Nurseries that raise pepper and tomato plants often fill their plug trays by machine but still sow them by hand, which is slow and leaves cells empty or doubled. They need a needle-suction seeding machine for plug trays. It takes trays that are already filled, presses a hollow into every cell, drops a seed into each, and passes the tray on to be covered elsewhere. One person feeds it.

Horticultural dealers sell it, set it up and keep it running, so settings and wearing parts must be reachable with hand tools. Growers also use coarser trays of the same outline, so whatever follows the cell pattern must be exchangeable. The machine stands in a potting shed among peat dust, damp air and drips from above. It is wiped down, not hosed, and is rolled from house to house.

The maker is a small horticultural machinery works that welds, machines and folds metal. Its regular suppliers cover castings, mouldings, rubber, gears, extrusions, springs, electronics, coatings and catalogue parts.

| Need | Target or limit |
|---|---|
| Volume | 200 a year |
| Output | 500 trays an hour |
| Tray | 540 × 280 × 42 mm, 10 rows of 20 cells at 26.6 mm, rows across the direction of travel |
| Load | four filled trays of 4 kg passing through, one more waiting at each end |
| Sowing | one seed in at least 95% of cells |
| Hollow | adjustable from 5 to 15 mm below the tray's rim |
| Height of tray line | 600 to 750 mm |
| Length | 2,000 mm at most |
| Width | passes a 950 mm doorway |
| Mass | 100 kg at most |
| Supplies | 220 V single phase; air at 0.5 to 0.6 MPa |
| Stopping | one stop within the operator's reach halts the feed and releases the air; letting it go restarts nothing |

## Design

**1. The time for one row sets everything**

Trays laid edge to edge at 500 an hour move at 500 × 280 / 3,600 = 39 mm/s. A row of cells passes every 26.6 / 39 = 0.68 s, and in that time each station must go out and back.

- *Keep the belt running.* If it stood still for a 0.3 s dibbling stroke, it would have to cover 26.6 mm in the other 0.38 s. That is 70 mm/s on average, with 5,000 starts an hour, and it needs a servo or a brake. A steady belt needs only a speed-controlled motor.
- *Time from the rows.* Two photoelectric sensors look under the front guide at the gaps between cells, ahead of the two stations. The PLC measures the time between rows and scales its delays, so a change of belt speed does not upset the timing.

**2. Short swing, long fall**

Twenty needles pick from a trough and release over twenty tubes. Needles that went down to the tray themselves would travel 153 mm further. At 0.2 s a stroke, going down and up on top of the swing makes 0.8 s, more than a row allows. Here the tips swing 30° on a 98 mm radius, about 50 mm, and the seed falls the rest.

- The fall takes about √(2 × 0.153 / 9.81) = 0.18 s, in which the tray moves 7 mm, so the release is timed early. A 24 mm cell mouth under a 10 mm bore leaves 7 mm each way for scatter.
- The swing takes 0.2 s each way and leaves 0.28 s for picking and releasing.
- A 20 mm bore cylinder at 0.5 MPa returns with 132 N on an 82 mm lever, or 10.8 N m. The vacuum bar, 0.94 kg at 66 mm, needs 0.6 N m to hold, so flow controls set the speed.
- The 12 mm ground stainless shaft runs in 6901 bearings, because slides would collect peat.
- The funnel bar has a notch 20 mm deep for each needle. The tip enters 11 mm below the top, which leaves 9 mm for the seed it carries.
- Suction of 10 kPa on a 0.5 mm bore holds 2 mN, or 0.2 g, far more than a pepper seed weighs. The bar's 10.5 mm bore has 22 times the area of all the needles together, so they share the suction evenly.

**3. Dibbling on the move**

A twin-rod cylinder guides itself and pushes with 2 × 157 = 314 N, about 16 N a cone. The cones enter 17.5 mm as set. At 200 mm/s they are in the cell for 0.175 s and drag 7 mm, where the cell leaves 10 mm. The cylinder hangs on a beam that two star knobs clamp to the posts, 20 mm down to 55 mm up. A rule stands beside it on the front post only, so the rear end has to be levelled by hand.

**4. Belt and drive inside a 950 mm doorway**

- Rollers of 53 mm carry a 570 mm belt over a folded slider bed. With friction of 0.4, four trays, the belt and the dibbler's push need (160 + 45 + 314) × 0.4 × 0.0285 = 5.9 N m. The 120 W motor through 50:1 is rated at about 20 N m.
- An in-line gearmotor with the same 150 mm motor and 90 mm gearbox would make the machine 966 mm wide. A right-angle hollow-shaft gearbox lets the motor lie along the rail, and the width is 826 mm.
- The gearbox hangs on the roller's stub. Four shoulder screws between rubber washers take only its torque, so the plate does not fight the shaft.
- Take-up brackets are 4 mm plate. At an estimated 900 N of belt pull each, still to be measured, the foot sees 900 × 18.5 / (62.8 × 4² / 6) = 99 MPa at its screw holes.
- The discharge table stands 5 mm lower than the infeed table, so a tipping tray clears its edge. An acetal dead plate closes the nip to 4 mm.
- The cabinet's lid covers the belt's return run from below, but 220 mm before it and 290 mm behind it would lie open. Two folded plates of 1.2 mm aluminium under the rails close them. Eight screws free them for brushing out peat.

**5. The cabinet is the stand**

A control box hung beside the belt would stand in the operator's way, and the belt would still need a stand. The controls therefore go underneath, in a welded cabinet of 60 × 30 × 1.2 mm stainless tube that carries the conveyor. A one-piece lid laps over the frame, with no seam above the electrics and 14 mm drip edges at both ends. The head plates leave no room for a fold at its front and back edges, so drip strips on the frame, sealed along the top, lead the water 15 mm clear of the panel and the back sheet.

Casters under the cabinet's corners would let 78 × 9.81 × 243 / 687 = 271 N on the discharge table's outer edge tip the machine. They therefore stand 315 mm further out, on base tubes of the cabinet's section. With the mass centred on the cabinet and the wheels turned inward, tipping takes 78 × 9.81 × 558 / 372 = 1,148 N, more than a seated person of 100 kg weighs. With the wheels turned outward, such a person puts about 800 N on a caster, 330 mm from the cabinet, and the tube sees 800 × 330 / 3,350 = 79 MPa. With the wheels turned inward it is about 870 N. The casters are rated for only 80 kg, or 785 N, so stronger ones must be chosen.

The rails are 40 × 80 mm T-slot profile. Folded side plates would need their own slot for every setting; the profile's slots take guides, head and sensors anywhere along it.

**6. Air, wiring and stopping**

Casters, bearings, cylinders, valves, vibrator, needles and controls are catalogue parts, except for a small board that drives the valves. The head's hoses and its switch lead leave through a panel port. The other leads and the dibbler's hoses leave through a grommet in the left side, except for the motor's lead, which has its own gland, and the blow gun's coiled hose, which has its own grommet. Hoses to moving parts arch with slack. The stop stands on a bracket at the front rail's infeed end, in plain view, because the front post would hide it from a distance. It drops a safety relay, which cuts the belt controller and the dump valve. The coiled hose hangs on the dump valve's second outlet; on the regulator it would stay under pressure. A separate reset closes the relay, and the belt then waits for its run key.

**7. Making 200 a year without moulds or press tools**

- *Sheet, mostly 304:* laser-cut and folded, mostly with inside radii of one thickness and small gaps at the corners. Welds are TIG, then passivated.
- *Profiles, 6063:* sawn square. Apart from the vacuum bar with its needle ports they need few holes, since the slots do the fastening.
- *Plates and bars, mostly 6061:* sawn, or laser-cut for the crank, then milled or drilled. Each head plate is milled from its outer face, so bearing seat and tie-bar holes share one set-up.
- *Rollers, stubs, collars, cones:* turned.
- *Drop tubes:* sawn acrylic, so a blockage shows.

**8. Assembly and service**

1. Weld the cabinet; fit casters, then panel devices and air unit, working through the open back.
2. Join rails, bed, rollers and belt; slide in all the rails' T-nuts before the end plates close the slots.
3. Screw the conveyor down from below, and the return run's plates under it; add bearings, gearmotor, tables, sensors and guides.
4. Raise posts, stop station and dibbler, then build the head, with the trough last.
5. Hang the door, bring in the loaded mounting plate, run hoses and leads, close the back.

Four knurled nuts free the trough for tipping. Needles pull off Luer tapers, and a push valve blows them through. The belt is laced, so it changes in place. For another cell pattern, two knobs free the vacuum bar, two screws the tube set and two the dibble bar.

**9. Check against the brief**

| Target | Verdict |
|---|---|
| 500 trays an hour | Strokes fit 0.68 s, but only with trays touching and the trough refilled on the run, through a slot in the hood, and one person laying on 4 kg every 7.2 s; to be tested |
| Tray and load | Met: 5.9 of 20 N m, and 0.5 more to push the tray waiting at the discharge; each table's 40 N pulls its two upper M6 screws with only 40 × 140 / 27 = 207 N; guides leave about 2 mm a side |
| 95% single seeds | To be tested with each seed |
| Hollow 5 to 15 mm | Met: 17.5 mm as set, and the beam goes up 55 mm where 2.5 to 12.5 mm are needed |
| Tray line | Met: 670 mm, between 600 and 750 mm |
| Length | Met: 1,787 of 2,000 mm |
| Doorway | Met: 826 mm, or 850 mm with the rear casters swung out, of 950 mm |
| Mass | Budget 78 kg; a sum by pieces comes nearer 89 kg. Either is within the limit, but the hood and its light barriers must fit into the 11 kg that are left; to be summed, then weighed |
| Supplies | Met: 1.2 A at 220 V single phase; the forces above are reckoned at 0.5 MPa, the lowest supply |
| Stopping | Logic and reach met, with the button 360 mm along from the infeed table's outer edge, and the dump valve empties the blow gun's coiled hose too; run-down to be tested |
| Damp and drips | The lid has no seam, and drip strips shelter the panel and the back sheet, with 220 V behind them; gauges and knobs stand out further than the strip and still get wet; to be tested. Peat dust and damp air can reach IP20 devices through twelve open vents, the hose and lead openings and the gaps round the door and the back sheet: before release, the exhaust of valves and ejector must be piped outside, the vents closed, and those openings, both gaps and the panel's devices sealed |
| Other trays | Exchange provided for; only the 200-cell set is designed |
| Hand tools | Met for settings, needles and belt; the pressed-in bearings need a puller |
| 200 a year | No moulds or press tools needed; the shop hours for 200 machines are still to be added up |

Weak spots, all still open:

- The head and the dibbler are open, and the dibbler can trap a hand with 314 N. A hood, switched through the safety relay, must cover both stations. An arm reaches 850 mm through an opening as high as a tray (ISO 13857), and the infeed table ends 550 mm from the cones. Light barriers that only trays may pass must therefore guard both openings, at a distance set by the stopping time, which is still to be measured. A filling slot over the trough, too narrow for a finger, lets seed in without a stop.
- The motor has no brake. The belt's run-down must be measured before release; if the light barriers can't stand far enough off for it, a gearmotor with a brake must be fitted.

**10. Trapped hands**

The hood and the light barriers asked for in section 9 are not in the model that follows, and they hold up its release. Their mass comes on top of the 89 kg.

design.py (build123d, millimetres) builds the pieces and their assembly, and ends with product, the parts list, where each made piece names the folder of its shop programs. Its other words: bodies: what moves as one, the first standing still; joins: how the copies of a body hold; joints: a tree, each at 0 in the pose drawn; after: joints that move first; holds_by: the pair that keeps a setting, or hand, or load; lifts_off: kept on by its weight, or free to be pulled out; stops: copies that meet at the end of a range; loops: pins that close a linkage; couples: gears, screws, belts and cables; cables: drawn only; order: each copy with the way it comes from, and how far; show: about six seconds of the product at work; comes_out: pulls right out; carries: the load of its use; yearly: how many are made in a year; spec: the ratings, loads, sizes and flows of such a product; drives: what moves each axis; tools: tool points with their payload; tolerances: datums, sizes and fits that matter, by piece. Part 1 of 4:

FILE: design.py
"""Needle-suction seeder for plug trays: belt, dibbler and swinging needle bar on a wheeled control cabinet."""

import math

from build123d import *


# ---------------------------------------------------------------- threads
PITCH = {3: 0.5, 4: 0.7, 5: 0.8, 6: 1, 8: 1.25, 12: 1.5}  # M12 is the fine thread of DIN 908
TAP_DRILL = {3: 2.5, 4: 3.3, 5: 4.2, 6: 5, 8: 6.8, 12: 10.5}
CLEAR = {3: 3.4, 4: 4.5, 5: 5.5, 6: 6.6, 8: 9}
SUNK = {5: 11.2, 6: 13.44}  # heads of ISO 10642
RUN_OUT = 3  # pitches of drilled hole under a blind thread
WASHER, THIN_NUT = 1.6, 2  # ISO 7089 M6 and M8; ISO 4035 M4
CLINCH = {4: (5.4, 7.9, 2), 5: (6.4, 8.7, 2), 6: (8.7, 11, 4)}  # self-clinching nuts: hole, body, height

# ---------------------------------------------------------------- tray
TRAY_LONG, TRAY_WIDE, TRAY_HIGH, TRAY_HEM, TRAY_X = 540, 280, 42, 5, 262  # standard 200-cell plug tray
CELL, CELLS, ROWS = 26.6, 20, 10
CELL_YS = [(k - (CELLS - 1) / 2) * CELL for k in range(CELLS)]
BELT_SPEED = 500 * TRAY_WIDE / 3600  # mm/s for 500 trays an hour; the belt runs on while the stations work

# ---------------------------------------------------------------- cabinet
HALF = 335  # middle of the machine to the outer faces of rails and cabinet
CAB_LONG, CAB_BOTTOM, CAB_TOP = 705, 112, 600
TUBE_FACE, TUBE_DEEP, TUBE_WALL, TUBE_R = 60, 30, 1.2, 2.4
CAB_X = CAB_LONG / 2
OPEN_X, OPEN_Y = CAB_X - TUBE_FACE, HALF - TUBE_DEEP
SKIN, DECK, RECESS = 1, 0.8, 3  # left side; floor, lid, right side and back; all but the lid are set back in the frame
FRAME_TOP = CAB_TOP - DECK
OPEN_Z0, OPEN_Z1 = CAB_BOTTOM + TUBE_FACE, FRAME_TOP - TUBE_FACE
OPEN_Z, OPEN_HIGH = (OPEN_Z0 + OPEN_Z1) / 2, OPEN_Z1 - OPEN_Z0
SHEET, BRACKET = 1.2, 2.5  # folded covers; small brackets. Inside radii are one thickness
FLANGE_GAP = 0.6
DRIP_WIDE, DRIP_DEEP = 596, 14  # the lid laps over the whole frame, and sheds water off both its ends
DRIP_STRIP, DRIP_UP = (15, 6.5, 597), 7  # reach, height and length; above the openings of panel and back sheet, and below the head plates at their lowest
RAIL_LUG, RAIL_LUG_HOLE = (30, 24, 4), 18  # the conveyor is screwed down outside the cabinet
CASTER_X, CASTER_Y, CASTER_HIGH = 620, 300, 106  # far enough out that a person seated on a table's edge does not tip the machine
CASTER_PLATE, CASTER_HOLES = (92, 66, 6), (72, 46)
BASE_LONG = CASTER_X + CASTER_PLATE[0] / 2 - CAB_X
CASTER_TOP, CASTER_TRAIL, WHEEL_D = 2.5, 62, 75
CASTERS = [(-CASTER_X, -CASTER_Y, -50), (CASTER_X, -CASTER_Y, -22), (-CASTER_X, CASTER_Y, -50), (CASTER_X, CASTER_Y, -50)]
PANEL_Z0, PANEL_DEEP, PANEL_LIP = 398, 20, 11
PANEL_Z = (PANEL_Z0 + OPEN_Z1) / 2
POWER_AT, CONTROLLER_AT, CLEAN_AT, PORT_AT = (-240, 464), (-171, 464), (-94, 464), (255, 504)
GAUGE_XS, GAUGE_Z, THROTTLE_Z = (-15, 75, 165), 510, 432
CLEAN_PUSH = 4
BUTTON_HOLE, GAUGE_HOLE, VALVE_HOLE, PORT_HOLE = 22.3, 10.4, 12.4, 40.4  # buttons to IEC 60947-5-1
CONTROLLER_CUT, CONTROLLER_SCREWS = (53, 81), 90
DOOR_GAP, DOOR_END_GAP, DOOR_DEEP, PIVOT_IN = 3, 2.5, 20, 9
DOOR_WIDE, DOOR_HIGH = 2 * (OPEN_X - DOOR_GAP), PANEL_Z0 - OPEN_Z0 - 2 * DOOR_END_GAP
DOOR_Z, DOOR_OPENS = (OPEN_Z0 + PANEL_Z0) / 2, 109
PIVOT_X, PIVOT_Y = -DOOR_WIDE / 2 + PIVOT_IN, -HALF + PIVOT_IN
BUSH_BORE, BUSH_D, BUSH_LONG, BUSH_FLANGE, BUSH_HOLE = 5, 7, 4, 2, 7.1  # a shim on the lower flange sets the door's height
WELD_NUT_HOLE, WELD_NUT, WELD_NUT_PILOT = 8, (11, 5), 0.9  # DIN 929 M6
PIN_HEAD, PIN_NECK, PIN_THREAD, PIN_D = (10, 4), (4.6, 1.5), SHEET + WELD_NUT[1], 4.75
PIN_LONG = PIN_THREAD + DOOR_END_GAP + BUSH_LONG
LATCH_X, LATCH_CUT, LATCH_STUDS, LATCH_UP = 248, (23, 91), 106, 30
TAB_WIDE, TAB_HIGH, TAB_THICK = 22, 40, 4
LATCH_GRIP = DOOR_DEEP + TAB_THICK + 0.5
TAB_ZS, TAB_HOLE_IN, COVER_GAP = (206, 356, 506), 13, 1  # the back sheet is a service cover on six tabs
LEFT_AIR_AT, LEFT_LEADS_AT, AIR_HOLE, LEADS_HOLE = (-278, 446), (-190, 500), 16, 30
GUN_AIR_AT = (-205, 445)  # the blow gun's hose comes out here
GLAND_AT, GLAND_HOLE = (-140, 470), 16.2  # M16, for the motor's lead
AIR_UNIT_X, AIR_SCREW_Z, AIR_SCREWS, AIR_BRACKET = -402, 490, 28, 3
G_QUARTER = (13.16, 1.337)  # G1/4 to ISO 228
MOUNT_WIDE, MOUNT_HIGH, MOUNT_THICK, MOUNT_LIP, MOUNT_Y, MOUNT_Z = 520, 208, 1, 12, -40, 286  # it faces the door, within a forearm's reach
MOUNT_SCREWS, STANDOFF_HOLE = (496, 170), 4.2
UPRIGHT_X, UPRIGHT_LEG, UPRIGHT_REACH = 338, 20, 102  # the brackets that carry it
BACK_Y = HALF - RECESS
INLET_AT, INLET_DEEP = (60, 440), 42  # in the left side, behind the mounting plate
EARTH_AT, FRAME_EARTH_AT, DOOR_EARTH_AT = (110, 440), (-240, 330), (11, 40)  # M5 studs: two in the left sheet, one in the door
VENT, VENTS, VENT_PITCH, VENT_AT = (70, 5), 6, 14, (150, 240)
DIN_X, DIN_Z, DIN_LONG, DIN_SCREWS = -62, 336, 330, 300  # EN 60715 rail 35 x 7.5
DEVICE_XS = {"breaker": -204, "terminals": -152, "supply": -94, "relay": -42, "plc": 38}
BOARD_AT, BOARD_SIZE, BOARD_SCREWS, BOARD_STAND = (168, 336), (100, 70, 1.6), (90, 60), 10
BOARD_PLUGS, PLUG_PITCH, PLUG_HIGH = {"power": (-30, 24), "inputs": (10, 24), **{k: (-30 + 20 * k, -24) for k in range(4)}}, 3.81, 9
AIR_Z, DUMP_X, MANIFOLD_X, EJECTOR_X, FILTER_X = 234, -208, -70, 70, 185
AIR_FEET = {DUMP_X: 34, MANIFOLD_X: 100, EJECTOR_X: 50, FILTER_X: 44}  # between each unit's two screws

# ---------------------------------------------------------------- conveyor
RAIL_WIDE, RAIL_HIGH, RAIL_X0, RAIL_X1, RAIL_CHAMFER = 40, 80, -575, 648, 1.5
RAIL_Y, RAIL_IN = HALF - RAIL_WIDE / 2, HALF - RAIL_WIDE
RAIL_Z, RAIL_TOP = CAB_TOP + RAIL_HIGH / 2, CAB_TOP + RAIL_HIGH
SLOTS = 40  # between the rail's two slots
SLOT_ZS = (RAIL_Z + SLOTS / 2, RAIL_Z - SLOTS / 2)
CORE, CORE_THREAD, PROFILE_R = 6.8, 22, 3
SLOT_40 = [(5.7, -1), (4.1, 0.6), (4.1, 2.5), (10, 2.5), (10, 7.6), (4, 13.6)]  # slot 8: half width, depth
SLOT_30 = [(4.1, -1), (4.1, 2.2), (8, 2.2), (8, 5), (3.5, 9.5)]
RAIL_WALL = 2.2
DRIVE_X, IDLER_X, SHAFT_PASS = -525, 593, 22
TAKE_UP = (IDLER_X - 8, IDLER_X + 14)  # 2 % of the centres: the belt's length tolerance, its bedding-in and tracking
ROLLER_D, ROLLER_WALL, ROLLER_LONG, CROWN, CROWN_LONG = 53, 2, 580, 0.3, 80
HUB_LONG, HUB_BORE, STUB_SEAT, STUB_D, JOURNAL_D = 20, 19, 19.03, 20, 15
STUB_Y, SHOULDER_Y, STUB_END, DRIVE_END = ROLLER_LONG / 2 - HUB_LONG, HALF + 3, 376, 428
KEY, KEY_LONG, KEY_DEEP, KEY_Y = 5, 30, 3, 395  # DIN 6885 A 5 x 5
RETAIN_THREAD, RETAIN_Z = 13, 79  # the screw that holds the hollow shaft on the stub
BELT_WIDE, BELT_THICK, RIB_PITCH, RIB_DEEP = 570, 4, 8, 1  # the rough top is cross ribs on the carrying run
BELT_TOP = RAIL_Z + ROLLER_D / 2 + BELT_THICK
DIB_X = -302.5
CROSS_XS, CROSS_THICK, CROSS_HIGH, CROSS_ACCESS, CROSS_THREAD = (-480, DIB_X, 120, 540), 12, 35, 14, 16
BED_THICK, BED_WIDE, BED_LIP, BED_SCREW_YS = 1.2, 586, 32, (-220, 0, 220)
CROSS_TOP = ROLLER_D / 2 - BED_THICK
BED_X0, BED_X1 = CROSS_XS[0] - CROSS_THICK / 2, CROSS_XS[-1] + CROSS_THICK / 2
UNIT_BOLTS, UNIT_HOLE, UNIT_FOOT = 76.5, 11.5, 11  # two-bolt flange unit 202
UNIT_TILT = math.degrees(math.asin(SLOTS / UNIT_BOLTS))
UNIT_DX = UNIT_BOLTS / 2 * math.cos(math.radians(UNIT_TILT))
UNIT_HUB = 54
PLATE_X0, PLATE_X1, PLATE_Z0, MOTOR_PLATE = -575, -467, 588, 12
MOTOR_Z, MOTOR_FRAME, GEAR_BOLTS, GEAR_FLANGE, PLATE_SCREWS = 633, 90, 66, 14, 36
GEAR_FLOAT, GEAR_HOLE, GEAR_RUBBER = 3, 8.5, (8, 13, 3.5)  # the gearbox hangs on its shaft; four shoulder screws between rubber washers take only its torque
GEAR_LONG, GEAR_SEAMS = 115, (51, 108)
MOTOR_Y = -HALF - MOTOR_PLATE - GEAR_FLOAT - MOTOR_FRAME / 2
DRIVE_BEARING, DRIVE_PASS = (15, 32, 9), 26  # 6002
PUSH_X, PUSH_BASE, PUSH_OUT, PUSH_HIGH, PUSH_Y, PUSH_SCREWS, PUSH_CORNER = 546, 32, 32, 76, 20.5, 20.5, 10
PUSH_THICK, PUSH_BEND = 4, 5  # plate and inside radius of the take-up brackets, which bear the belt's whole pull while it is tensioned
END_TOP, END_SCREW_IN = 48, 22
TABLE_LONG, TABLE_HALF, TABLE_FALL, TABLE_DEEP, TABLE_LIP = 280, HALF - 3, 3, 80, 22
TABLE_Z, TABLE_STEP = BELT_TOP - 1, 5  # the discharge table stands a step lower: its plane passes under the idler's top, so a tipping tray clears its edge
TABLE_SCREWS = {6: RAIL_Z + 7, 8: SLOT_ZS[1]}  # into the end plate's nut, and into the rail's core
TABLE_SEAM = 0.4  # root gap of a table's two inner corners, which are TIG-welded through from inside and dressed flush outside
GUARD, GUARD_NOSE, GUARD_RAMP, GUARD_GAP = (16, 580, 20), (8, 3), (2, 30), 4  # its nose's reach and height; the ramp's rise and angle
GUARD_TOP, GUARD_Z, GUARD_YS, GUARD_STUD = 665, 650, (-240, 0, 240), 40  # it follows the idler on three studs
GUARD_X = IDLER_X + ROLLER_D / 2 + BELT_THICK + GUARD_GAP
RETURN_X, RETURN_HALF, RETURN_LIP, RETURN_NOTCH, RETURN_SCREWS = 356, 327, 12, (30, 29), (40, 14)  # plates under the rails close the belt's return run beyond the lid
RETURN_LONGS = {-1: -RAIL_X0 - 1 - RETURN_X, 1: RAIL_X1 - 1 - RETURN_X}
GUIDE_Y, GUIDE_WIDE, GUIDE_HIGH, GUIDE_Z, GUIDE_LONG = 265, 12, 10, 693, 1210  # the guides bear on the tray's outer cells, under its rim
GUIDE_LEAD, GUIDE_CHAMFER = (40, 8), 4  # they take in a tray that is slid in or laid on askew
MIDDLE_X = (RAIL_X0 + RAIL_X1) / 2
GUIDE_SPAN, GUIDE_SCREWS = 966, 16
GUIDE_XS = (MIDDLE_X - GUIDE_SPAN / 2, MIDDLE_X + GUIDE_SPAN / 2)
HOLDER_WIDE, HOLDER_LONG, HOLDER_HIGH, HOLDER_SLOT = 30, 76, 18, (26, 66)
SENSOR_XS, SENSOR_FOOT, SENSOR_ARM, SENSOR_SLOT = (-343, 0), (36, 34), (80, 13, 32), 18  # one edge of the arm lies on the rail
SENSOR_Y, SENSOR_ENDS, SENSOR_LENS, SENSOR_SCREW_XS, SENSOR_HIGH = 26, (18, 60), 24, (34, 54), 5  # from the bracket's screw

# ---------------------------------------------------------------- dibbler
POST_X, POST_WIDE, POST_HIGH, POST_WALL, CAP_HIGH = -220, 60, 260, 4.5, 5
CORNER, CORNER_HOLE, CORNER_WALL = 30, 18, 4
RULE_X, RULE_WIDE, RULE_LONG, RULE_TOP, RULE_SCREW_ZS = -242, 12, 212, 939, (933, 829)
TICK_PITCH, TICK_WIDE, TICK_DEEP, TICKS = 2, 0.15, 0.3, (2, 4)
HANGER_X, HANGER_Z, HANGER_WIDE, HANGER_LONG, HANGER_SCREWS, HANGER_ROOM = -201, 823, 20, 58, 46, (14, 9)
STATION, STATION_X, STATION_Z, STOP_Y, STATION_SCREWS, STATION_LUG = (50, 64, 70), -500, 815, 38, (-96, -118), 4  # stop and reset, in plain view at the front rail's infeed end
STOP_BRACKET, STOP_SCREWS = (50, 38, 50), 30  # width, foot and height
STATION_GLAND = (-6, STOP_Y, -STATION[2] - 18)
HOSES_AT, HOSES_WAY, HOSES_APART = (-273, -340, 766), (-0.4, 0.3, 0.9), 7  # where the dibbler's two hoses are tied together
BEAM, BEAM_Z = 40, 863
BEAM_X = POST_X - POST_WIDE / 2 - BEAM / 2
DIB_STROKE, DIB_BODY, DIB_SCREWS, DIB_RODS, DIB_PLATE = 30, (25, 70, 103), 58, 28, 12  # twin-rod cylinder, 20 bore
CONE_D, CONE_LONG, CONE_POINT, CONE_TIP, CONE_Z = 15, 34, 20, 2, 725
DIB_BAR, DIB_BAR_Z = 30, CONE_Z + CONE_LONG + 15
STRIP, STRIP_LONG, CONE_THREAD = (12, 4), 530, 11
STRIP_Z = CONE_Z + CONE_LONG + SLOT_30[1][1]
CARRIER, CARRIER_SCREWS, CARRIER_FIX = (25, 170, 10), 140, 52
CARRIER_Z = DIB_BAR_Z + DIB_BAR / 2
DIB_BODY_Z = CARRIER_Z + CARRIER[2] + DIB_PLATE + 6

# ---------------------------------------------------------------- seeding head
HEAD_X0, HEAD_WIDE, HEAD_THICK, HEAD_Z0, HEAD_Z1 = 81, 80, 10, 557, 975
HEAD_SLOT_XS, HEAD_SLOT_Z0, HEAD_SLOT_Z1 = (106, 136), 594, 670
SHAFT_X, SHAFT_Z, SHAFT_D, SHAFT_Y0, SHAFT_Y1, SHAFT_CHAMFER, FLAT_DEEP, FLAT_LONG = 142, 931, 12, -385, 363, 0.8, 1, 12
HEAD_BEARING, HEAD_PASS, HEAD_FUNNEL_THREAD = (12, 24, 6), 20, 13  # 6901
SLIP, TIGHT, LEAD_IN = 0.03, 0.02, 0.5  # hubs on the shaft; bearing seats (M7) and keyway (P9); mouths of bores
COLLAR_D, COLLAR_LONG, COLLAR_NOSE = 24, 16, (15.5, 4)
CRANK, CRANK_UP, CRANK_WIDE, CRANK_THICK, CRANK_TAIL, CRANK_NOSE, CRANK_PIN = 88, 13, 22, 10, 20, 11, 8
CRANK_BUSH = 10  # ISO 3547 bush 8 x 10 x 8 in an H7 hole
CLEVIS, CLEVIS_WIDE, CLEVIS_SLOT, CLEVIS_DEEP = 32, 16, 8.2, 16  # ISO 8140 M8
TONGUE, TONGUE_LONG = 8, 22  # the crank's end, which goes into its slot
CRANK_Y = -HALF - HEAD_THICK - COLLAR_LONG - CRANK_THICK / 2
CYL_Y, CYL_FOOT, SWING_STROKE = CRANK_Y + (CRANK_THICK - TONGUE) / 2, (95, 705), 45
CRANK_AT = (SHAFT_X - CRANK * math.cos(math.radians(CRANK_UP)), SHAFT_Z + CRANK * math.sin(math.radians(CRANK_UP)))
CYL_LONG, CYL_REACH = math.dist(CYL_FOOT, CRANK_AT), math.dist(CYL_FOOT, (SHAFT_X, SHAFT_Z))
CYL_LEAN = math.degrees(math.atan2(CRANK_AT[0] - CYL_FOOT[0], CRANK_AT[1] - CYL_FOOT[1]))
CRANK_ANGLES = [math.degrees(math.acos((CRANK**2 + CYL_REACH**2 - s**2) / (2 * CRANK * CYL_REACH))) for s in (CYL_LONG, CYL_LONG - SWING_STROKE)]
SWING = CRANK_ANGLES[0] - CRANK_ANGLES[1]
EYE, SPACER_D, SPACER_LONG, SPACER_BORE = 16, 16, 11.9, 8.1
ARM_Y, ARM_THICK, ARM_HIGH, ARM_REACH, ARM_TAIL, KNOB_X = 232, 16, 22, 72, 17, 83
TUBE_X, DROP_D, DROP_WALL = DIB_X + 14 * CELL, 13, 1.5
NEEDLE_X, BAR_X0, BAR_WIDE, BAR_HIGH, BAR_LONG, BAR_BORE_UP = TUBE_X, 61, 30, 24, 550, 9
BAR_Z = SHAFT_Z - ARM_HIGH / 2 - BAR_HIGH
BAR_PORT_Y, BAR_KNOB_THREAD, BAR_PLUG_THREAD = 4 * CELL, 10, 14
NEEDLE_LONG, TEE_Y = 31, 45
FUNNEL_WIDE, FUNNEL_HIGH, FUNNEL_LONG, FUNNEL_Z, FUNNEL_D, SOCKET_D, SOCKET_DEEP = 25, 30, 696, 866, 17, 13.3, 8
NOTCH_WIDE, NOTCH_DEEP = 10, 20  # the needle swings through it with a seed of 6 on its tip
OUTLET, OUTLET_Z = (34, 580, 3), BELT_TOP + TRAY_HIGH + 3
DROP_LONG = FUNNEL_Z - FUNNEL_HIGH + SOCKET_DEEP - OUTLET_Z
TIE_X, TIE_Z, TIE_WIDE, TIE_THICK, TIE_SCREWS, TIE_THREAD = 124, 803, 60, 10, 30, 14
RUBBER_D, RUBBER_HIGH, RUBBER_STUD, RUBBER_Y, RUBBER_PITCH, SHAKE = 15, 15, 15, 302, 36, 0.4
RUBBER_UP = 7  # the mounts are screwed up or down and locked, to leave 1 to 7 under the needles
SADDLE, SADDLE_Y = (52, 42, 4), 294
TROUGH_Z = TIE_Z + TIE_THICK / 2 + RUBBER_UP + RUBBER_HIGH + SADDLE[2]
TROUGH_THICK, TROUGH_LONG, TROUGH_V = 1.5, 560, -11  # the bottom of its V lies under the needles
TROUGH_LIP, TROUGH_FLOOR, TROUGH_BACK = (30, 163), (38, 8), (48, 45)  # length and angle of each
PAD, PAD_UP, VIBRATOR_SCREWS, VIBRATOR_FOOT = (36, 72, 6), 28, 56, 10.5

UP, DOWN, FRONT, BACK, LEFT, RIGHT = (0, 0, 1), (0, 0, -1), (0, -1, 0), (0, 1, 0), (-1, 0, 0), (1, 0, 0)
FROM_BASE, FROM_TOP = (Align.CENTER, Align.CENTER, Align.MIN), (Align.CENTER, Align.CENTER, Align.MAX)
SIDES = (-1, 1)


# ================================================================ features
def facing(point, way, across=None):
    """The plane at a point whose z looks that way."""
    return Plane(point, across or (BACK if abs(way[0]) > 0.9 else RIGHT), way)


def grid(wide, high, at=(0, 0)):
    return [(at[0] + i * wide / 2, at[1] + j * high / 2) for i in SIDES for j in SIDES]


def toward(point, long, angle):
    return point[0] + long * math.cos(math.radians(angle)), point[1] + long * math.sin(math.radians(angle))


def block(x0, x1, y0, y1, z0, z1, mode=Mode.ADD):
    with Locations((x0, y0, z0)):
        Box(x1 - x0, y1 - y0, z1 - z0, align=Align.MIN, mode=mode)


def boss(d, long, point=(0, 0, 0), way=UP, mode=Mode.ADD):
    with Locations(facing(point, way)):
        Cylinder(d / 2, long, align=FROM_BASE, mode=mode)


def holes(d, deep, points, way=DOWN):
    with Locations(*[facing(p, way) for p in points]):
        Cylinder(d / 2, deep, align=FROM_BASE, mode=Mode.SUBTRACT)


def tapped(size, deep, points, way=DOWN):
    """Blind threads, with the drilled hole and its point below them."""
    core, drilled = TAP_DRILL[size] / 2, deep + RUN_OUT * PITCH[size]
    holes(size, deep, points, way)
    holes(2 * core, drilled, points, way)
    with Locations(*[facing(p, way).offset(drilled) for p in points]):
        Cone(core, 0, core / math.tan(math.radians(59)), align=FROM_BASE, mode=Mode.SUBTRACT)


def countersinks(d, points, way=DOWN):
    with Locations(*[facing(p, way) for p in points]):
        Cone(d / 2, 0, d / 2, align=FROM_BASE, mode=Mode.SUBTRACT)


def outline(points, r=0):
    with BuildSketch() as sketch:
        Polygon(*points, align=None)
        if r:
            fillet(sketch.vertices(), r)
    return sketch.sketch


def hexagon(flats):
    with BuildSketch() as sketch:
        RegularPolygon(flats / 2, 6, major_radius=False)
    return sketch.sketch


def hex_boss(flats, z0, z1, mode=Mode.ADD):
    extrude(Plane.XY.offset(z0) * hexagon(flats), z1 - z0, dir=UP, mode=mode)


def turned(points, mode=Mode.ADD):
    """Revolves a half section of (radius, height) about z."""
    revolve(Plane.XZ * outline(points), Axis.Z, mode=mode)


def folded(line, t, r=None):
    """Section of a bent strip: the sheet lies left of the line, and its inside radii are r, or else one thickness."""
    line, r = [Vector(p) for p in line], r or t
    ways = [(b - a).normalized() for a, b in zip(line, line[1:])]
    lefts = [Vector(-w.Y, w.X) for w in ways]
    other = [p + (a + b) * (t / (1 + a.dot(b))) for p, a, b in zip(line, lefts[:1] + lefts, lefts + lefts[-1:])]
    with BuildSketch() as sketch:
        Polygon(*line, *other[::-1], align=None)
        for p, q, a, b in zip(line[1:], other[1:], ways, ways[1:]):
            inner, outer = (q, p) if a.cross(b).Z > 0 else (p, q)
            fillet(sketch.vertices().sort_by_distance(inner)[0], r)
            fillet(sketch.vertices().sort_by_distance(outer)[0], r + t)
    return sketch.sketch


def pan(wide, high, deep, top):
    """A cover of folded sheet, face at y = 0, with four flanges toward +y."""
    x, z, bend = wide / 2, high / 2, 2 * SHEET
    block(-x + bend, x - bend, 0, SHEET, -z + bend, z - bend)
    extrude(folded([(-x, deep), (-x, 0), (x, 0), (x, deep)], SHEET), z - bend - FLANGE_GAP, both=True)
    extrude(Plane.YZ * folded([(top, z), (0, z), (0, -z), (deep, -z)], SHEET), x - bend - FLANGE_GAP, both=True)


def box_section(wide, high):
    with BuildSketch() as sketch:
        RectangleRounded(wide, high, TUBE_R)
        RectangleRounded(wide - 2 * TUBE_WALL, high - 2 * TUBE_WALL, TUBE_R - TUBE_WALL, mode=Mode.SUBTRACT)
    return sketch.sketch


def slotted(wide, high, slot, cores, voids):
    """Section of a T-slot profile: a slot on each face in line with each core; voids are repeated in all four quarters."""
    cutter = [(u, -v) for u, v in slot] + [(-u, -v) for u, v in slot[::-1]]
    faces = [Location((0, high / 2), 0), Location((0, -high / 2), 180), *[Location((s * wide / 2, z), -s * 90) for s in SIDES for z in cores]]
    with BuildSketch() as sketch:
        RectangleRounded(wide, high, PROFILE_R)
        with Locations(*faces):
            Polygon(*cutter[::-1], align=None, mode=Mode.SUBTRACT)
        with Locations(*[(0, z) for z in cores]):
            Circle(CORE / 2, mode=Mode.SUBTRACT)
        for void in voids:
            for i, j in grid(2, 2):
                Polygon(*[(i * u, j * v) for u, v in void][:: int(i * j)], align=None, mode=Mode.SUBTRACT)
    return sketch.sketch


def corner_void(u0, v0, u1, v1):
    return [(u0, v0), (u1, v0), (u1, v1 - 1), (u1 - 1, v1), (u0, v1)]


def rail_section():
    web = RAIL_WIDE / 2 - RAIL_WALL
    return slotted(RAIL_WIDE, RAIL_HIGH, SLOT_40, (-SLOTS / 2, SLOTS / 2), [corner_void(12, 32, 18, 38), [(0, 0), (web, 0), (web, 8), (11, 8), (5.4, 13.6), (0, 13.6)]])


def post_section():
    wall = RAIL_WIDE / 2 - POST_WALL
    return slotted(POST_WIDE, RAIL_WIDE, SLOT_40, (0,), [[(6.4, 0), (14.4, 0), (14.4, 5), (21.4, 12), (28, 12), (28, wall - 1), (27, wall), (12, wall), (12, 11.4), (6.4, 5.8)]])


def beam_section():
    return slotted(BEAM, BEAM, SLOT_40, (0,), [corner_void(12, 12, 18, 18)])


def dibble_section():
    return slotted(DIB_BAR, DIB_BAR, SLOT_30, (0,), [corner_void(9.6, 9.6, 13.4, 13.4)])


# ================================================================ cabinet
def make_cabinet_leg():
    with BuildPart() as leg:
        extrude(box_section(TUBE_FACE, TUBE_DEEP), FRAME_TOP - CAB_BOTTOM)
    return leg.part


def make_side_tube():
    with BuildPart() as tube:
        extrude(Plane.XZ * box_section(TUBE_DEEP, TUBE_FACE), OPEN_Y, both=True)
    return tube.part


def make_door_sill():
    with BuildPart() as tube:
        extrude(Plane.YZ * box_section(TUBE_DEEP, TUBE_FACE), OPEN_X, both=True)
        holes(BUSH_HOLE, TUBE_WALL, [(PIVOT_X, PIVOT_IN - TUBE_DEEP / 2, TUBE_FACE / 2)])
    return tube.part


def make_frame_tube():
    with BuildPart() as tube:
        extrude(Plane.YZ * box_section(TUBE_DEEP, TUBE_FACE), OPEN_X, both=True)
    return tube.part


def make_deck_sheet():
    with BuildPart() as sheet:
        with BuildSketch():
            Rectangle(CAB_LONG - 2 * TUBE_DEEP, 2 * OPEN_Y)
        extrude(amount=DECK)
    return sheet.part


def make_cabinet_lid():
    """Lies on the frame and under the rails, with no seam over the inside."""
    x = CAB_X + DECK
    with BuildPart() as lid:
        block(-CAB_X, CAB_X, -HALF, HALF, 0, DECK)
        extrude(Plane.XZ * folded([(-x, -DRIP_DEEP), (-x, 0), (x, 0), (x, -DRIP_DEEP)], DECK), DRIP_WIDE / 2, both=True)
    return lid.part


def make_drip_strip():
    """Welded to the frame by its edge at y = 0; top at z = 0."""
    reach, high, long = DRIP_STRIP
    with BuildPart() as strip:
        extrude(Plane.YZ * folded([(0, 0), (-reach, 0), (-reach, -high)], SHEET), long / 2, both=True)
    return strip.part


def make_base_tube():
    """Welded to a leg's outer side; carries a caster."""
    with BuildPart() as tube:
        extrude(Plane.YZ * box_section(TUBE_DEEP, TUBE_FACE), BASE_LONG, dir=RIGHT)
    return tube.part


def make_tube_end():
    """Shuts a base tube."""
    with BuildPart() as cover:
        with BuildSketch(Plane.YZ):
            RectangleRounded(TUBE_DEEP, TUBE_FACE, TUBE_R)
        extrude(amount=SHEET)
    return cover.part


def make_rail_lug():
    """Welded to a leg's outer side, flush with the lid."""
    with BuildPart() as lug:
        with BuildSketch():
            Rectangle(*RAIL_LUG[:2], align=(Align.MIN, Align.CENTER))
            fillet(vertices().group_by(Axis.X)[-1], 4)
        extrude(amount=RAIL_LUG[2])
        holes(CLEAR[6], RAIL_LUG[2], [(RAIL_LUG_HOLE, 0)], UP)
    return lug.part


def make_plate_bracket():
    """Welded between a pair of side tubes; the mounting plate is screwed to its wide leg."""
    y, z = SHEET / 2, MOUNT_Z - OPEN_Z0
    with BuildPart() as bracket:
        extrude(folded([(-UPRIGHT_LEG, -y), (0, -y), (0, UPRIGHT_LEG)], SHEET), OPEN_HIGH, dir=UP)
        block(-UPRIGHT_REACH, -UPRIGHT_LEG, -y, y, z - MOUNT_HIGH / 2, z + MOUNT_HIGH / 2)
        holes(CLINCH[5][0], SHEET, [(MOUNT_SCREWS[0] / 2 - UPRIGHT_X, -y, z + s * MOUNT_SCREWS[1] / 2) for s in SIDES], BACK)
    return bracket.part


def make_left_sheet():
    """Drawn as (y, z) of the machine."""
    with BuildPart() as sheet:
        with BuildSketch():
            with Locations((0, OPEN_Z)):
                Rectangle(2 * OPEN_Y, OPEN_HIGH)
        extrude(amount=SKIN)
        holes(AIR_HOLE, SKIN, [LEFT_AIR_AT, GUN_AIR_AT], UP)
        holes(LEADS_HOLE, SKIN, [LEFT_LEADS_AT], UP)
        holes(GLAND_HOLE, SKIN, [GLAND_AT], UP)
        holes(BUTTON_HOLE, SKIN, [INLET_AT], UP)
        holes(5, SKIN, [EARTH_AT, FRAME_EARTH_AT], UP)
        holes(CLEAR[5], SKIN, [(LEFT_AIR_AT[0] + s * AIR_SCREWS / 2, AIR_SCREW_Z) for s in SIDES], UP)
    return sheet.part


def make_right_sheet():
    with BuildPart() as sheet:
        with BuildSketch():
            with Locations((0, OPEN_Z)):
                Rectangle(2 * OPEN_Y, OPEN_HIGH)
        extrude(amount=DECK)
    return sheet.part


COVER_SCREWS = [(s * (OPEN_X - TAB_HOLE_IN), z) for s in SIDES for z in TAB_ZS]


def make_back_sheet():
    """Drawn as (x, z) of the machine; the vents let the valves' exhaust out."""
    with BuildPart() as sheet:
        with BuildSketch():
            with Locations((0, OPEN_Z)):
                RectangleRounded(2 * (OPEN_X - COVER_GAP), OPEN_HIGH - 2 * COVER_GAP, 3)
            with Locations(VENT_AT), GridLocations(VENT[0] + VENT_PITCH, VENT_PITCH, 2, VENTS):
                SlotOverall(*VENT, mode=Mode.SUBTRACT)
        extrude(amount=DECK)
        holes(CLEAR[5], DECK, COVER_SCREWS, UP)
    return sheet.part


def make_caster_plate():
    with BuildPart() as plate:
        with BuildSketch():
            RectangleRounded(*CASTER_PLATE[:2], 4)
        extrude(amount=CASTER_PLATE[2])
        holes(6, CASTER_PLATE[2], grid(*CASTER_HOLES), UP)
    return plate.part


def make_control_panel():
    face = lambda x, z: (x, 0, z - PANEL_Z)
    with BuildPart() as panel:
        pan(2 * OPEN_X, OPEN_Z1 - PANEL_Z0, PANEL_DEEP, PANEL_LIP)
        holes(BUTTON_HOLE, SHEET, [face(*POWER_AT)], BACK)
        holes(PORT_HOLE, SHEET, [face(*PORT_AT)], BACK)
        holes(GAUGE_HOLE, SHEET, [face(x, GAUGE_Z) for x in GAUGE_XS], BACK)
        holes(VALVE_HOLE, SHEET, [face(*CLEAN_AT), *[face(x, THROTTLE_Z) for x in GAUGE_XS]], BACK)
        holes(CLEAR[4], SHEET, [face(CONTROLLER_AT[0], CONTROLLER_AT[1] + s * CONTROLLER_SCREWS / 2) for s in SIDES], BACK)
        holes(BUSH_HOLE, SHEET, [(PIVOT_X, PIVOT_IN, PANEL_Z0 - PANEL_Z)], UP)
        with BuildSketch(facing(face(*CONTROLLER_AT), BACK)):
            Rectangle(*CONTROLLER_CUT)
        extrude(amount=SHEET, mode=Mode.SUBTRACT)
    return panel.part


def make_door():
    with BuildPart() as door:
        pan(DOOR_WIDE, DOOR_HIGH, DOOR_DEEP, DOOR_DEEP)
        holes(WELD_NUT_HOLE, DOOR_HIGH, [(PIVOT_X, PIVOT_IN, DOOR_HIGH / 2)])
        holes(5, SHEET, [(-DOOR_WIDE / 2, *DOOR_EARTH_AT)], RIGHT)
        holes(CLEAR[4], SHEET, [(LATCH_X, 0, s * LATCH_STUDS / 2) for s in SIDES], BACK)
        with BuildSketch(facing((LATCH_X, 0, 0), BACK)):
            Rectangle(*LATCH_CUT)
        extrude(amount=SHEET, mode=Mode.SUBTRACT)
    return door.part


def make_door_pin():
    """Screwed tight into the door; its plain end turns in a bush of the frame."""
    neck, relief = PIN_NECK[0] / 2, PIN_NECK[1]
    with BuildPart() as pin:
        hex_boss(PIN_HEAD[0], 0, PIN_HEAD[1])
        turned([(0, 0), (neck, 0), (neck, -relief), (3, -relief), (3, -PIN_THREAD + 0.6), (PIN_D / 2, -PIN_THREAD), (PIN_D / 2, -PIN_LONG + 0.5), (PIN_D / 2 - 0.5, -PIN_LONG), (0, -PIN_LONG)])
    return pin.part


def make_frame_tab():
    """Welded to a leg: six carry the back sheet, and one is the door's stop."""
    with BuildPart() as tab:
        with BuildSketch():
            Rectangle(TAB_WIDE, TAB_HIGH, align=(Align.MAX, Align.CENTER))
            fillet(vertices().group_by(Axis.X)[0], 4)
        extrude(amount=TAB_THICK)
        holes(4, TAB_THICK, [(-TAB_HOLE_IN, 0)], UP)
    return tab.part


MOUNT_FIX = grid(*MOUNT_SCREWS, (0, MOUNT_Z))
DIN_FIX = [(DIN_X + s * DIN_SCREWS / 2, DIN_Z) for s in SIDES]
AIR_FIX = [(x + s * feet / 2, AIR_Z) for x, feet in AIR_FEET.items() for s in SIDES]


def make_mounting_plate():
    """Drawn as (x, z) of the machine, its face at z = 0; the lips stiffen it."""
    low, high = MOUNT_Z - MOUNT_HIGH / 2, MOUNT_Z + MOUNT_HIGH / 2
    with BuildPart() as plate:
        extrude(Plane.YZ * folded([(high, -MOUNT_LIP), (high, 0), (low, 0), (low, -MOUNT_LIP)], MOUNT_THICK), MOUNT_WIDE / 2, both=True)
        holes(CLEAR[5], MOUNT_THICK, MOUNT_FIX)
        holes(STANDOFF_HOLE, MOUNT_THICK, grid(*BOARD_SCREWS, BOARD_AT))
        holes(CLINCH[4][0], MOUNT_THICK, DIN_FIX + AIR_FIX)
    return plate.part


def make_valve_board():
    """Four MOSFET stages between the PLC's outputs and the valve coils."""
    with BuildPart() as board:
        with BuildSketch():
            Rectangle(*BOARD_SIZE[:2])
        extrude(amount=BOARD_SIZE[2])
        holes(3.2, BOARD_SIZE[2], grid(*BOARD_SCREWS), UP)
    return board.part


# ================================================================ conveyor
def make_side_rail():
    """Its outer face looks to -y; the rear rail is the same piece turned over."""
    y, z = RAIL_WIDE / 2, RAIL_HIGH / 2
    with BuildPart() as rail:
        extrude(Plane.YZ.offset(RAIL_X0) * rail_section(), RAIL_X1 - RAIL_X0, dir=RIGHT)
        with BuildSketch(Plane.XZ):
            with Locations((DRIVE_X, 0)):
                Circle(SHAFT_PASS / 2)
            SlotCenterPoint((sum(TAKE_UP) / 2, 0), (TAKE_UP[1], 0), SHAFT_PASS)
            with Locations(*grid(RAIL_X1 - RAIL_X0, 2 * z, (MIDDLE_X, 0))):
                RegularPolygon(RAIL_CHAMFER, 4)
        extrude(amount=y, both=True, mode=Mode.SUBTRACT)
        holes(CROSS_ACCESS, RAIL_WALL, [(x, -y, 0) for x in CROSS_XS], BACK)
        holes(CLEAR[8], RAIL_WALL, [(x, y, 0) for x in CROSS_XS], FRONT)
        for x, way in ((RAIL_X0, RIGHT), (RAIL_X1, LEFT)):
            holes(8, CORE_THREAD, [(x, 0, s * SLOTS / 2) for s in SIDES], way)
    return rail.part


def make_cross_member():
    with BuildPart() as member:
        with BuildSketch(Plane.XZ):
            with Locations((0, CROSS_TOP - CROSS_HIGH / 2)):
                RectangleRounded(CROSS_THICK, CROSS_HIGH, BED_THICK)
        extrude(amount=RAIL_IN, both=True)
        for s in SIDES:
            tapped(8, CROSS_THREAD, [(0, s * RAIL_IN, 0)], (0, -s, 0))
        holes(5, CROSS_THICK, [(-CROSS_THICK / 2, y, 0) for y in BED_SCREW_YS], RIGHT)
    return member.part


def make_slider_bed():
    """Lies on the cross members, z = 0 at the rails' middle."""
    with BuildPart() as bed:
        extrude(Plane.XZ * folded([(BED_X0, CROSS_TOP - BED_LIP), (BED_X0, CROSS_TOP), (BED_X1, CROSS_TOP), (BED_X1, CROSS_TOP - BED_LIP)], BED_THICK), BED_WIDE / 2, both=True)
        holes(CLEAR[6], BED_THICK, [(x, y, 0) for x in (BED_X0 - BED_THICK, BED_X1) for y in BED_SCREW_YS], RIGHT)
    return bed.part


def make_roller_tube():
    """Crowned toward both ends, so that the belt tracks."""
    r, z = ROLLER_D / 2, ROLLER_LONG / 2
    with BuildPart() as tube:
        turned([(r - ROLLER_WALL, -z), (r - CROWN, -z), (r, CROWN_LONG - z), (r, z - CROWN_LONG), (r - CROWN, z), (r - ROLLER_WALL, z)])
    return tube.part


HUB_D = ROLLER_D - 2 * ROLLER_WALL - 0.3


def make_roller_hub():
    with BuildPart() as hub:
        boss(HUB_D, HUB_LONG)
        chamfer(hub.edges().group_by(Axis.Z)[0], 1)
        holes(HUB_BORE, HUB_LONG, [(0, 0, 0)], UP)
    return hub.part


def stub_profile(end):
    """Pressed into its hub up to the shoulder, and welded at the inner end, where nothing bends it."""
    seat, r, j, step, long = STUB_SEAT / 2, STUB_D / 2, JOURNAL_D / 2, SHOULDER_Y - STUB_Y, end - STUB_Y
    return [(0, 0), (seat - 1, 0), (seat, 1), (seat, HUB_LONG), (r, HUB_LONG), (r, step), (j, step), (j, long - 1), (j - 1, long), (0, long)]


def make_stub_shaft():
    with BuildPart() as stub:
        turned(stub_profile(STUB_END))
    return stub.part


def make_drive_stub():
    with BuildPart() as stub:
        turned(stub_profile(DRIVE_END))
        with BuildSketch(facing((0, JOURNAL_D / 2, KEY_Y - STUB_Y), FRONT, UP)):
            SlotOverall(KEY_LONG, KEY - TIGHT)
        extrude(amount=KEY_DEEP, mode=Mode.SUBTRACT)
        tapped(5, RETAIN_THREAD, [(0, 0, DRIVE_END - STUB_Y)])
    return stub.part


GEAR_BOLT_AT = grid(GEAR_BOLTS, GEAR_BOLTS, (0, MOTOR_Z - RAIL_Z))
PLATE_SCREW_AT = grid(PLATE_SCREWS, SLOTS)


def make_motor_plate():
    """About the drive roller's axis; the bearing is pressed in from the gearbox's side."""
    top = lambda points: [(*p, MOTOR_PLATE) for p in points]
    with BuildPart() as plate:
        block(PLATE_X0 - DRIVE_X, PLATE_X1 - DRIVE_X, PLATE_Z0 - RAIL_Z, RAIL_TOP - RAIL_Z, 0, MOTOR_PLATE)
        holes(DRIVE_PASS, MOTOR_PLATE, top([(0, 0)]))
        holes(DRIVE_BEARING[1] - TIGHT, DRIVE_BEARING[2], top([(0, 0)]))
        countersinks(DRIVE_BEARING[1] + 2 * LEAD_IN, top([(0, 0)]))
        holes(6, MOTOR_PLATE, top(GEAR_BOLT_AT))
        holes(CLEAR[6], MOTOR_PLATE, top(PLATE_SCREW_AT))
        countersinks(SUNK[6], top(PLATE_SCREW_AT))
    return plate.part


def make_take_up_bracket():
    """Its foot lies on the rail at z = 0."""
    with BuildPart() as bracket:
        extrude(Plane.XZ * folded([(-PUSH_BASE, 0), (0, 0), (0, PUSH_OUT)], PUSH_THICK, PUSH_BEND), PUSH_HIGH / 2, both=True)
        chamfer(bracket.edges().filter_by(Axis.X).group_by(Axis.Z)[-1], PUSH_CORNER)
        holes(CLEAR[6], PUSH_THICK, [(-PUSH_SCREWS, s * SLOTS / 2, 0) for s in SIDES], UP)
        holes(CLEAR[6], PUSH_THICK, [(0, 0, PUSH_Y)], LEFT)
    return bracket.part


def make_end_plate():
    """Hooks over the end of a rail, whose upper edge is the origin, and carries the table."""
    with BuildPart() as plate:
        extrude(Plane.XZ * folded([(-END_TOP, 0), (0, 0), (0, -RAIL_HIGH)], BRACKET), RAIL_WIDE / 2, both=True)
        holes(CLEAR[6], BRACKET, [(-END_SCREW_IN, 0, 0)], UP)
        holes(CLINCH[6][0], BRACKET, [(0, 0, TABLE_SCREWS[6] - RAIL_TOP)], RIGHT)
        holes(CLEAR[8], BRACKET, [(0, 0, TABLE_SCREWS[8] - RAIL_TOP)], RIGHT)
    return plate.part


def make_table():
    """Top at z = 0; the inner flange is bent past square, so that the table falls away from the belt. The side flanges are welded to it, bear well inside the end plates' edges and carry the table."""
    fall, bend = math.radians(TABLE_FALL), 2 * SHEET
    down = lambda s: (s * math.sin(fall), -s * math.cos(fall))
    on_flange = lambda y, s: facing((down(s)[0], y, down(s)[1]), (math.cos(fall), 0, math.sin(fall)))
    x0, x1 = bend / math.tan(math.pi / 4 - fall / 2), TABLE_LONG - bend
    near, far = x0 + FLANGE_GAP, x1 - FLANGE_GAP
    side = [(near, 1), (near, down(3 * bend)[1]), down(3 * bend), down(TABLE_DEEP), (far, -TABLE_LIP), (far, 1)]
    with BuildPart() as table:
        extrude(Plane.YZ * folded([(TABLE_HALF, -TABLE_DEEP), (TABLE_HALF, 0), (-TABLE_HALF, 0), (-TABLE_HALF, -TABLE_DEEP)], SHEET), TABLE_LONG, dir=RIGHT)
        extrude(Plane.XZ * outline(side), TABLE_HALF, both=True, mode=Mode.INTERSECT)
        block(x0, x1, bend - TABLE_HALF, TABLE_HALF - bend, -SHEET, 0)
        extrude(Plane.XZ * folded([(TABLE_LONG, -TABLE_LIP), (TABLE_LONG, 0), (0, 0), down(TABLE_DEEP)], SHEET), TABLE_HALF - bend - FLANGE_GAP, both=True)
        extrude(Plane.XZ * folded([down(3 * bend), down(TABLE_DEEP)], SHEET), TABLE_HALF - SHEET - TABLE_SEAM, both=True)
        for size, z in TABLE_SCREWS.items():
            with BuildSketch(*[on_flange(s * RAIL_Y, TABLE_Z - TABLE_STEP / 2 - z) for s in SIDES]):
                SlotCenterToCenter(TABLE_STEP, CLEAR[size], rotation=90)
            extrude(amount=SHEET, mode=Mode.SUBTRACT)
        with BuildSketch(*[on_flange(y, TABLE_Z - TABLE_STEP - GUARD_Z) for y in GUARD_YS]):
            Circle(CLEAR[4] / 2)
        extrude(amount=SHEET, mode=Mode.SUBTRACT)
    return table.part


def make_return_plate(long):
    """Top at z = 0, from its inner end outward; notched round the rail lugs."""
    x, y = RETURN_NOTCH
    with BuildPart() as plate:
        extrude(Plane.XZ * folded([(long, -RETURN_LIP), (long, 0), (0, 0), (0, -RETURN_LIP)], SHEET), RETURN_HALF, both=True)
        for s in SIDES:
            block(0, x, *sorted((s * RETURN_HALF, s * (RETURN_HALF - y))), -RETURN_LIP, 0, Mode.SUBTRACT)
        holes(CLEAR[6], SHEET, [(u, s * RAIL_Y, 0) for u in (RETURN_SCREWS[0], long - RETURN_SCREWS[1]) for s in SIDES])
    return plate.part


def make_nip_guard():
    """Dead plate between idler and discharge table: top at z = 0, the face toward the belt at x = 0, and a ramped nose over the roller."""
    (thick, long, high), (reach, nose), (rise, angle) = GUARD, GUARD_NOSE, GUARD_RAMP
    back, ramp = thick - reach, rise / math.tan(math.radians(angle))
    with BuildPart() as guard:
        extrude(Plane.XZ * outline([(back, -high), (back, 0), (ramp - reach, 0), (-reach, -rise), (-reach, -nose), (0, -nose - reach), (0, -high)]), long / 2, both=True)
        holes(4, back, [(0, y, GUARD_Z - GUARD_TOP) for y in GUARD_YS], RIGHT)
    return guard.part


GUIDE_HOLE_XS = [i * GUIDE_SPAN / 2 + j * GUIDE_SCREWS / 2 for i in SIDES for j in SIDES]


def make_tray_guide():
    """The tray runs on its +y face."""
    x, y = GUIDE_LONG / 2, GUIDE_WIDE / 2
    with BuildPart() as guide:
        Box(GUIDE_LONG, GUIDE_WIDE, GUIDE_HIGH)
        chamfer(guide.edges().filter_by(Axis.X).group_by(Axis.Y)[-1].sort_by(Axis.Z)[-1], GUIDE_CHAMFER)
        for s in SIDES:
            extrude(outline([(s * x, y), (s * (x - GUIDE_LEAD[0]), y), (s * x, y - GUIDE_LEAD[1])]), GUIDE_HIGH, both=True, mode=Mode.SUBTRACT)
        holes(4, GUIDE_WIDE, [(u, -y, 0) for u in GUIDE_HOLE_XS], BACK)
    return guide.part


def make_guide_bracket():
    """The guide bears on its face at y = 0; the slot sets the width for the tray."""
    with BuildPart() as bracket:
        extrude(Plane.YZ * folded([(-HOLDER_LONG, 0), (0, 0), (0, HOLDER_HIGH)], BRACKET), HOLDER_WIDE / 2, both=True)
        with BuildSketch():
            with Locations((0, -sum(HOLDER_SLOT) / 2)):
                SlotCenterToCenter(HOLDER_SLOT[1] - HOLDER_SLOT[0], CLEAR[6], rotation=90)
        extrude(amount=BRACKET, mode=Mode.SUBTRACT)
        holes(CLEAR[4], BRACKET, [(s * GUIDE_SCREWS / 2, 0, GUIDE_Z - RAIL_TOP) for s in SIDES], FRONT)
    return bracket.part


def make_sensor_bracket():
    x, y, (long, y0, y1) = SENSOR_FOOT[0] / 2, SENSOR_FOOT[1] / 2, SENSOR_ARM
    with BuildPart() as bracket:
        extrude(outline([(-x, -y), (x, -y), (x, y0), (long - x, y0), (long - x, y1), (-x, y1)], 3), BRACKET, dir=UP)
        with BuildSketch():
            SlotOverall(SENSOR_SLOT, CLEAR[6])
        extrude(amount=BRACKET, mode=Mode.SUBTRACT)
        holes(3, BRACKET, [(u, SENSOR_Y) for u in SENSOR_SCREW_XS], UP)
    return bracket.part


# ================================================================ dibbler
RULE_HOLES = [(RULE_X - POST_X, -RAIL_WIDE / 2, z - RAIL_TOP) for z in RULE_SCREW_ZS]
HANGER_HOLES = [(HANGER_X - POST_X, -RAIL_WIDE / 2, HANGER_Z + s * HANGER_SCREWS / 2 - RAIL_TOP) for s in SIDES]


def make_rear_post():
    with BuildPart() as post:
        extrude(post_section(), POST_HIGH, dir=UP)
    return post.part


def make_front_post():
    with BuildPart() as post:
        extrude(post_section(), POST_HIGH, dir=UP)
        holes(3, POST_WALL, RULE_HOLES + HANGER_HOLES, BACK)
    return post.part


RULE_TICKS = [(-12 - k * TICK_PITCH, TICKS[k % 5 == 0]) for k in range(96)]


def make_height_rule():
    """Hangs from y = 0; the beam's edge is read against the ticks."""
    with BuildPart() as rule:
        block(-RULE_WIDE / 2, RULE_WIDE / 2, -RULE_LONG, 0, 0, SKIN)
        holes(CLEAR[3], SKIN, [(0, z - RULE_TOP) for z in RULE_SCREW_ZS], UP)
        for long in TICKS:
            with Locations(*[((long - RULE_WIDE) / 2, y, SKIN) for y, tick in RULE_TICKS if tick == long]):
                Box(long, TICK_WIDE, TICK_DEEP, align=FROM_TOP, mode=Mode.SUBTRACT)
    return rule.part


def make_hose_hanger():
    end, gap, high = HANGER_LONG / 2, HANGER_ROOM[0] / 2, HANGER_ROOM[1]
    with BuildPart() as hanger:
        extrude(Plane.YZ * folded([(-end, 0), (-gap, 0), (-gap, high), (gap, high), (gap, 0), (end, 0)], SHEET), HANGER_WIDE / 2, both=True)
        holes(CLEAR[3], SHEET, [(0, s * HANGER_SCREWS / 2) for s in SIDES], UP)
    return hanger.part


def make_stop_bracket():
    """Its foot lies on the rail at z = 0, and the stop station on its outer face at y = 0."""
    wide, foot_long, high = STOP_BRACKET
    with BuildPart() as bracket:
        extrude(Plane.YZ * folded([(0, high), (0, 0), (foot_long, 0)], PUSH_THICK, PUSH_BEND), wide / 2, both=True)
        holes(CLEAR[6], PUSH_THICK, [(s * STOP_SCREWS / 2, RAIL_WIDE / 2, 0) for s in SIDES], UP)
        holes(CLEAR[6], PUSH_THICK, [(0, 0, STATION_Z + z - RAIL_TOP) for z in STATION_SCREWS], BACK)
    return bracket.part


def make_dibbler_beam():
    with BuildPart() as beam:
        extrude(Plane.XZ * beam_section(), HALF, both=True)
        holes(CLEAR[6], BEAM, [(-BEAM / 2, s * RAIL_Y, 0) for s in SIDES], RIGHT)
    return beam.part


def make_dibble_carrier():
    with BuildPart() as carrier:
        Box(*CARRIER, align=FROM_BASE)
        holes(CLEAR[6], CARRIER[2], [(0, s * CARRIER_SCREWS / 2) for s in SIDES], UP)
        holes(CLEAR[5], CARRIER[2], [(0, s * CARRIER_FIX / 2) for s in SIDES], UP)
        countersinks(SUNK[5], [(0, s * CARRIER_FIX / 2) for s in SIDES], UP)
    return carrier.part


def make_dibble_bar():
    with BuildPart() as bar:
        extrude(Plane.XZ * dibble_section(), TRAY_LONG / 2, both=True)
    return bar.part


def make_cone_strip():
    """Lies in the bar's lower slot and gives the cones the tray's pitch."""
    with BuildPart() as strip:
        Box(STRIP[0], STRIP_LONG, STRIP[1], align=FROM_BASE)
        holes(4, STRIP[1], [(0, y) for y in CELL_YS], UP)
    return strip.part

def make_dibble_cone():
    """Screws on a stud of the strip, and bears on the bar."""
    with BuildPart() as cone:
        turned([(0, -CONE_LONG), (CONE_TIP / 2, -CONE_LONG), (CONE_D / 2, CONE_POINT - CONE_LONG), (CONE_D / 2, 0), (0, 0)])
        tapped(4, CONE_THREAD, [(0, 0, 0)])
    return cone.part


# ================================================================ seeding head
HEAD_SCREW_Z = FUNNEL_Z - FUNNEL_HIGH / 2
TIE_SCREW_AT = [(TIE_X + s * TIE_SCREWS / 2, TIE_Z) for s in SIDES]


def slot_shape(long, wide):
    with BuildSketch() as sketch:
        SlotCenterToCenter(long, wide, rotation=90)
    return sketch.sketch


def head_plate(side):
    """Drawn as (x, z) of the machine; z = 0 bears on the rail, and the outer face lies at side x thickness."""
    outer, inward = lambda points: [(*p, side * HEAD_THICK) for p in points], (0, 0, -side)
    block(HEAD_X0, HEAD_X0 + HEAD_WIDE, HEAD_Z0, HEAD_Z1, *sorted((0, side * HEAD_THICK)))
    for x in HEAD_SLOT_XS:
        extrude(Pos(x, (HEAD_SLOT_Z0 + HEAD_SLOT_Z1) / 2) * slot_shape(HEAD_SLOT_Z1 - HEAD_SLOT_Z0, CLEAR[6]), HEAD_THICK, both=True, mode=Mode.SUBTRACT)
    holes(HEAD_PASS, HEAD_THICK, outer([(SHAFT_X, SHAFT_Z)]), inward)
    holes(HEAD_BEARING[1] - TIGHT, HEAD_BEARING[2], outer([(SHAFT_X, SHAFT_Z)]), inward)
    countersinks(HEAD_BEARING[1] + 2 * LEAD_IN, outer([(SHAFT_X, SHAFT_Z)]), inward)
    holes(CLEAR[5], HEAD_THICK, outer(TIE_SCREW_AT), inward)
    countersinks(SUNK[5], outer(TIE_SCREW_AT), inward)
    tapped(5, HEAD_FUNNEL_THREAD, [(HEAD_X0, HEAD_SCREW_Z, side * HEAD_THICK / 2)], RIGHT)


def make_front_head_plate():
    with BuildPart() as plate:
        head_plate(1)
        holes(6, HEAD_THICK, [CYL_FOOT], UP)
    return plate.part


def make_rear_head_plate():
    with BuildPart() as plate:
        head_plate(-1)
    return plate.part


def make_swing_shaft():
    """Along y, with a flat for each arm's set screw and one for the crank's bolt."""
    with BuildPart() as shaft:
        boss(SHAFT_D, SHAFT_Y1 - SHAFT_Y0, (0, SHAFT_Y0, 0), BACK)
        chamfer(shaft.edges().filter_by(GeomType.CIRCLE), SHAFT_CHAMFER)
        for y, turn in ((-ARM_Y, 0), (ARM_Y, 0), (CRANK_Y, CRANK_UP)):
            with Locations(Location((0, y, 0), (0, turn, 0))), Locations((SHAFT_D / 2, 0, 0)):
                Box(2 * FLAT_DEEP, FLAT_LONG, SHAFT_D, mode=Mode.SUBTRACT)
    return shaft.part


COLLAR_SCREW_Z = (COLLAR_NOSE[1] + COLLAR_LONG) / 2


def make_shaft_collar():
    """Its nose bears on the inner ring only."""
    bore, nose = (SHAFT_D + SLIP) / 2, COLLAR_NOSE[0] / 2
    with BuildPart() as collar:
        turned([(bore, 0), (nose, 0), (nose, COLLAR_NOSE[1]), (COLLAR_D / 2, COLLAR_NOSE[1]), (COLLAR_D / 2, COLLAR_LONG), (bore, COLLAR_LONG)])
        holes(5, COLLAR_D / 2, [(0, 0, COLLAR_SCREW_Z)], RIGHT)
    return collar.part


def make_crank():
    with BuildPart() as crank:
        block(-CRANK - CRANK_NOSE, CRANK_TAIL, -CRANK_WIDE / 2, CRANK_WIDE / 2, 0, CRANK_THICK)
        fillet(crank.edges().filter_by(Axis.Z).group_by(Axis.X)[0], CRANK_NOSE - 1)
        block(-CRANK - CRANK_NOSE, TONGUE_LONG - CRANK, -CRANK_WIDE / 2, CRANK_WIDE / 2, TONGUE, CRANK_THICK, Mode.SUBTRACT)
        holes(SHAFT_D + SLIP, CRANK_THICK, [(0, 0)], UP)
        countersinks(SHAFT_D + 2 * LEAD_IN, [(0, 0)], UP)
        holes(CRANK_BUSH, TONGUE, [(-CRANK, 0)], UP)
        countersinks(CRANK_BUSH + 2 * LEAD_IN, [(-CRANK, 0, TONGUE)])
        holes(5, CRANK_TAIL, [(0, 0, CRANK_THICK / 2)], RIGHT)
    return crank.part


def make_swing_arm():
    with BuildPart() as arm:
        block(-ARM_REACH, ARM_TAIL, -ARM_HIGH / 2, ARM_HIGH / 2, 0, ARM_THICK)
        holes(SHAFT_D + SLIP, ARM_THICK, [(0, 0)], UP)
        countersinks(SHAFT_D + 2 * LEAD_IN, [(0, 0, ARM_THICK)])
        holes(6, ARM_TAIL, [(0, 0, ARM_THICK / 2)], RIGHT)
        holes(CLEAR[6], ARM_HIGH, [(KNOB_X - SHAFT_X, -ARM_HIGH / 2, ARM_THICK / 2)], BACK)
    return arm.part


def make_pivot_spacer():
    with BuildPart() as spacer:
        boss(SPACER_D, SPACER_LONG)
        holes(SPACER_BORE, SPACER_LONG, [(0, 0)], UP)
    return spacer.part
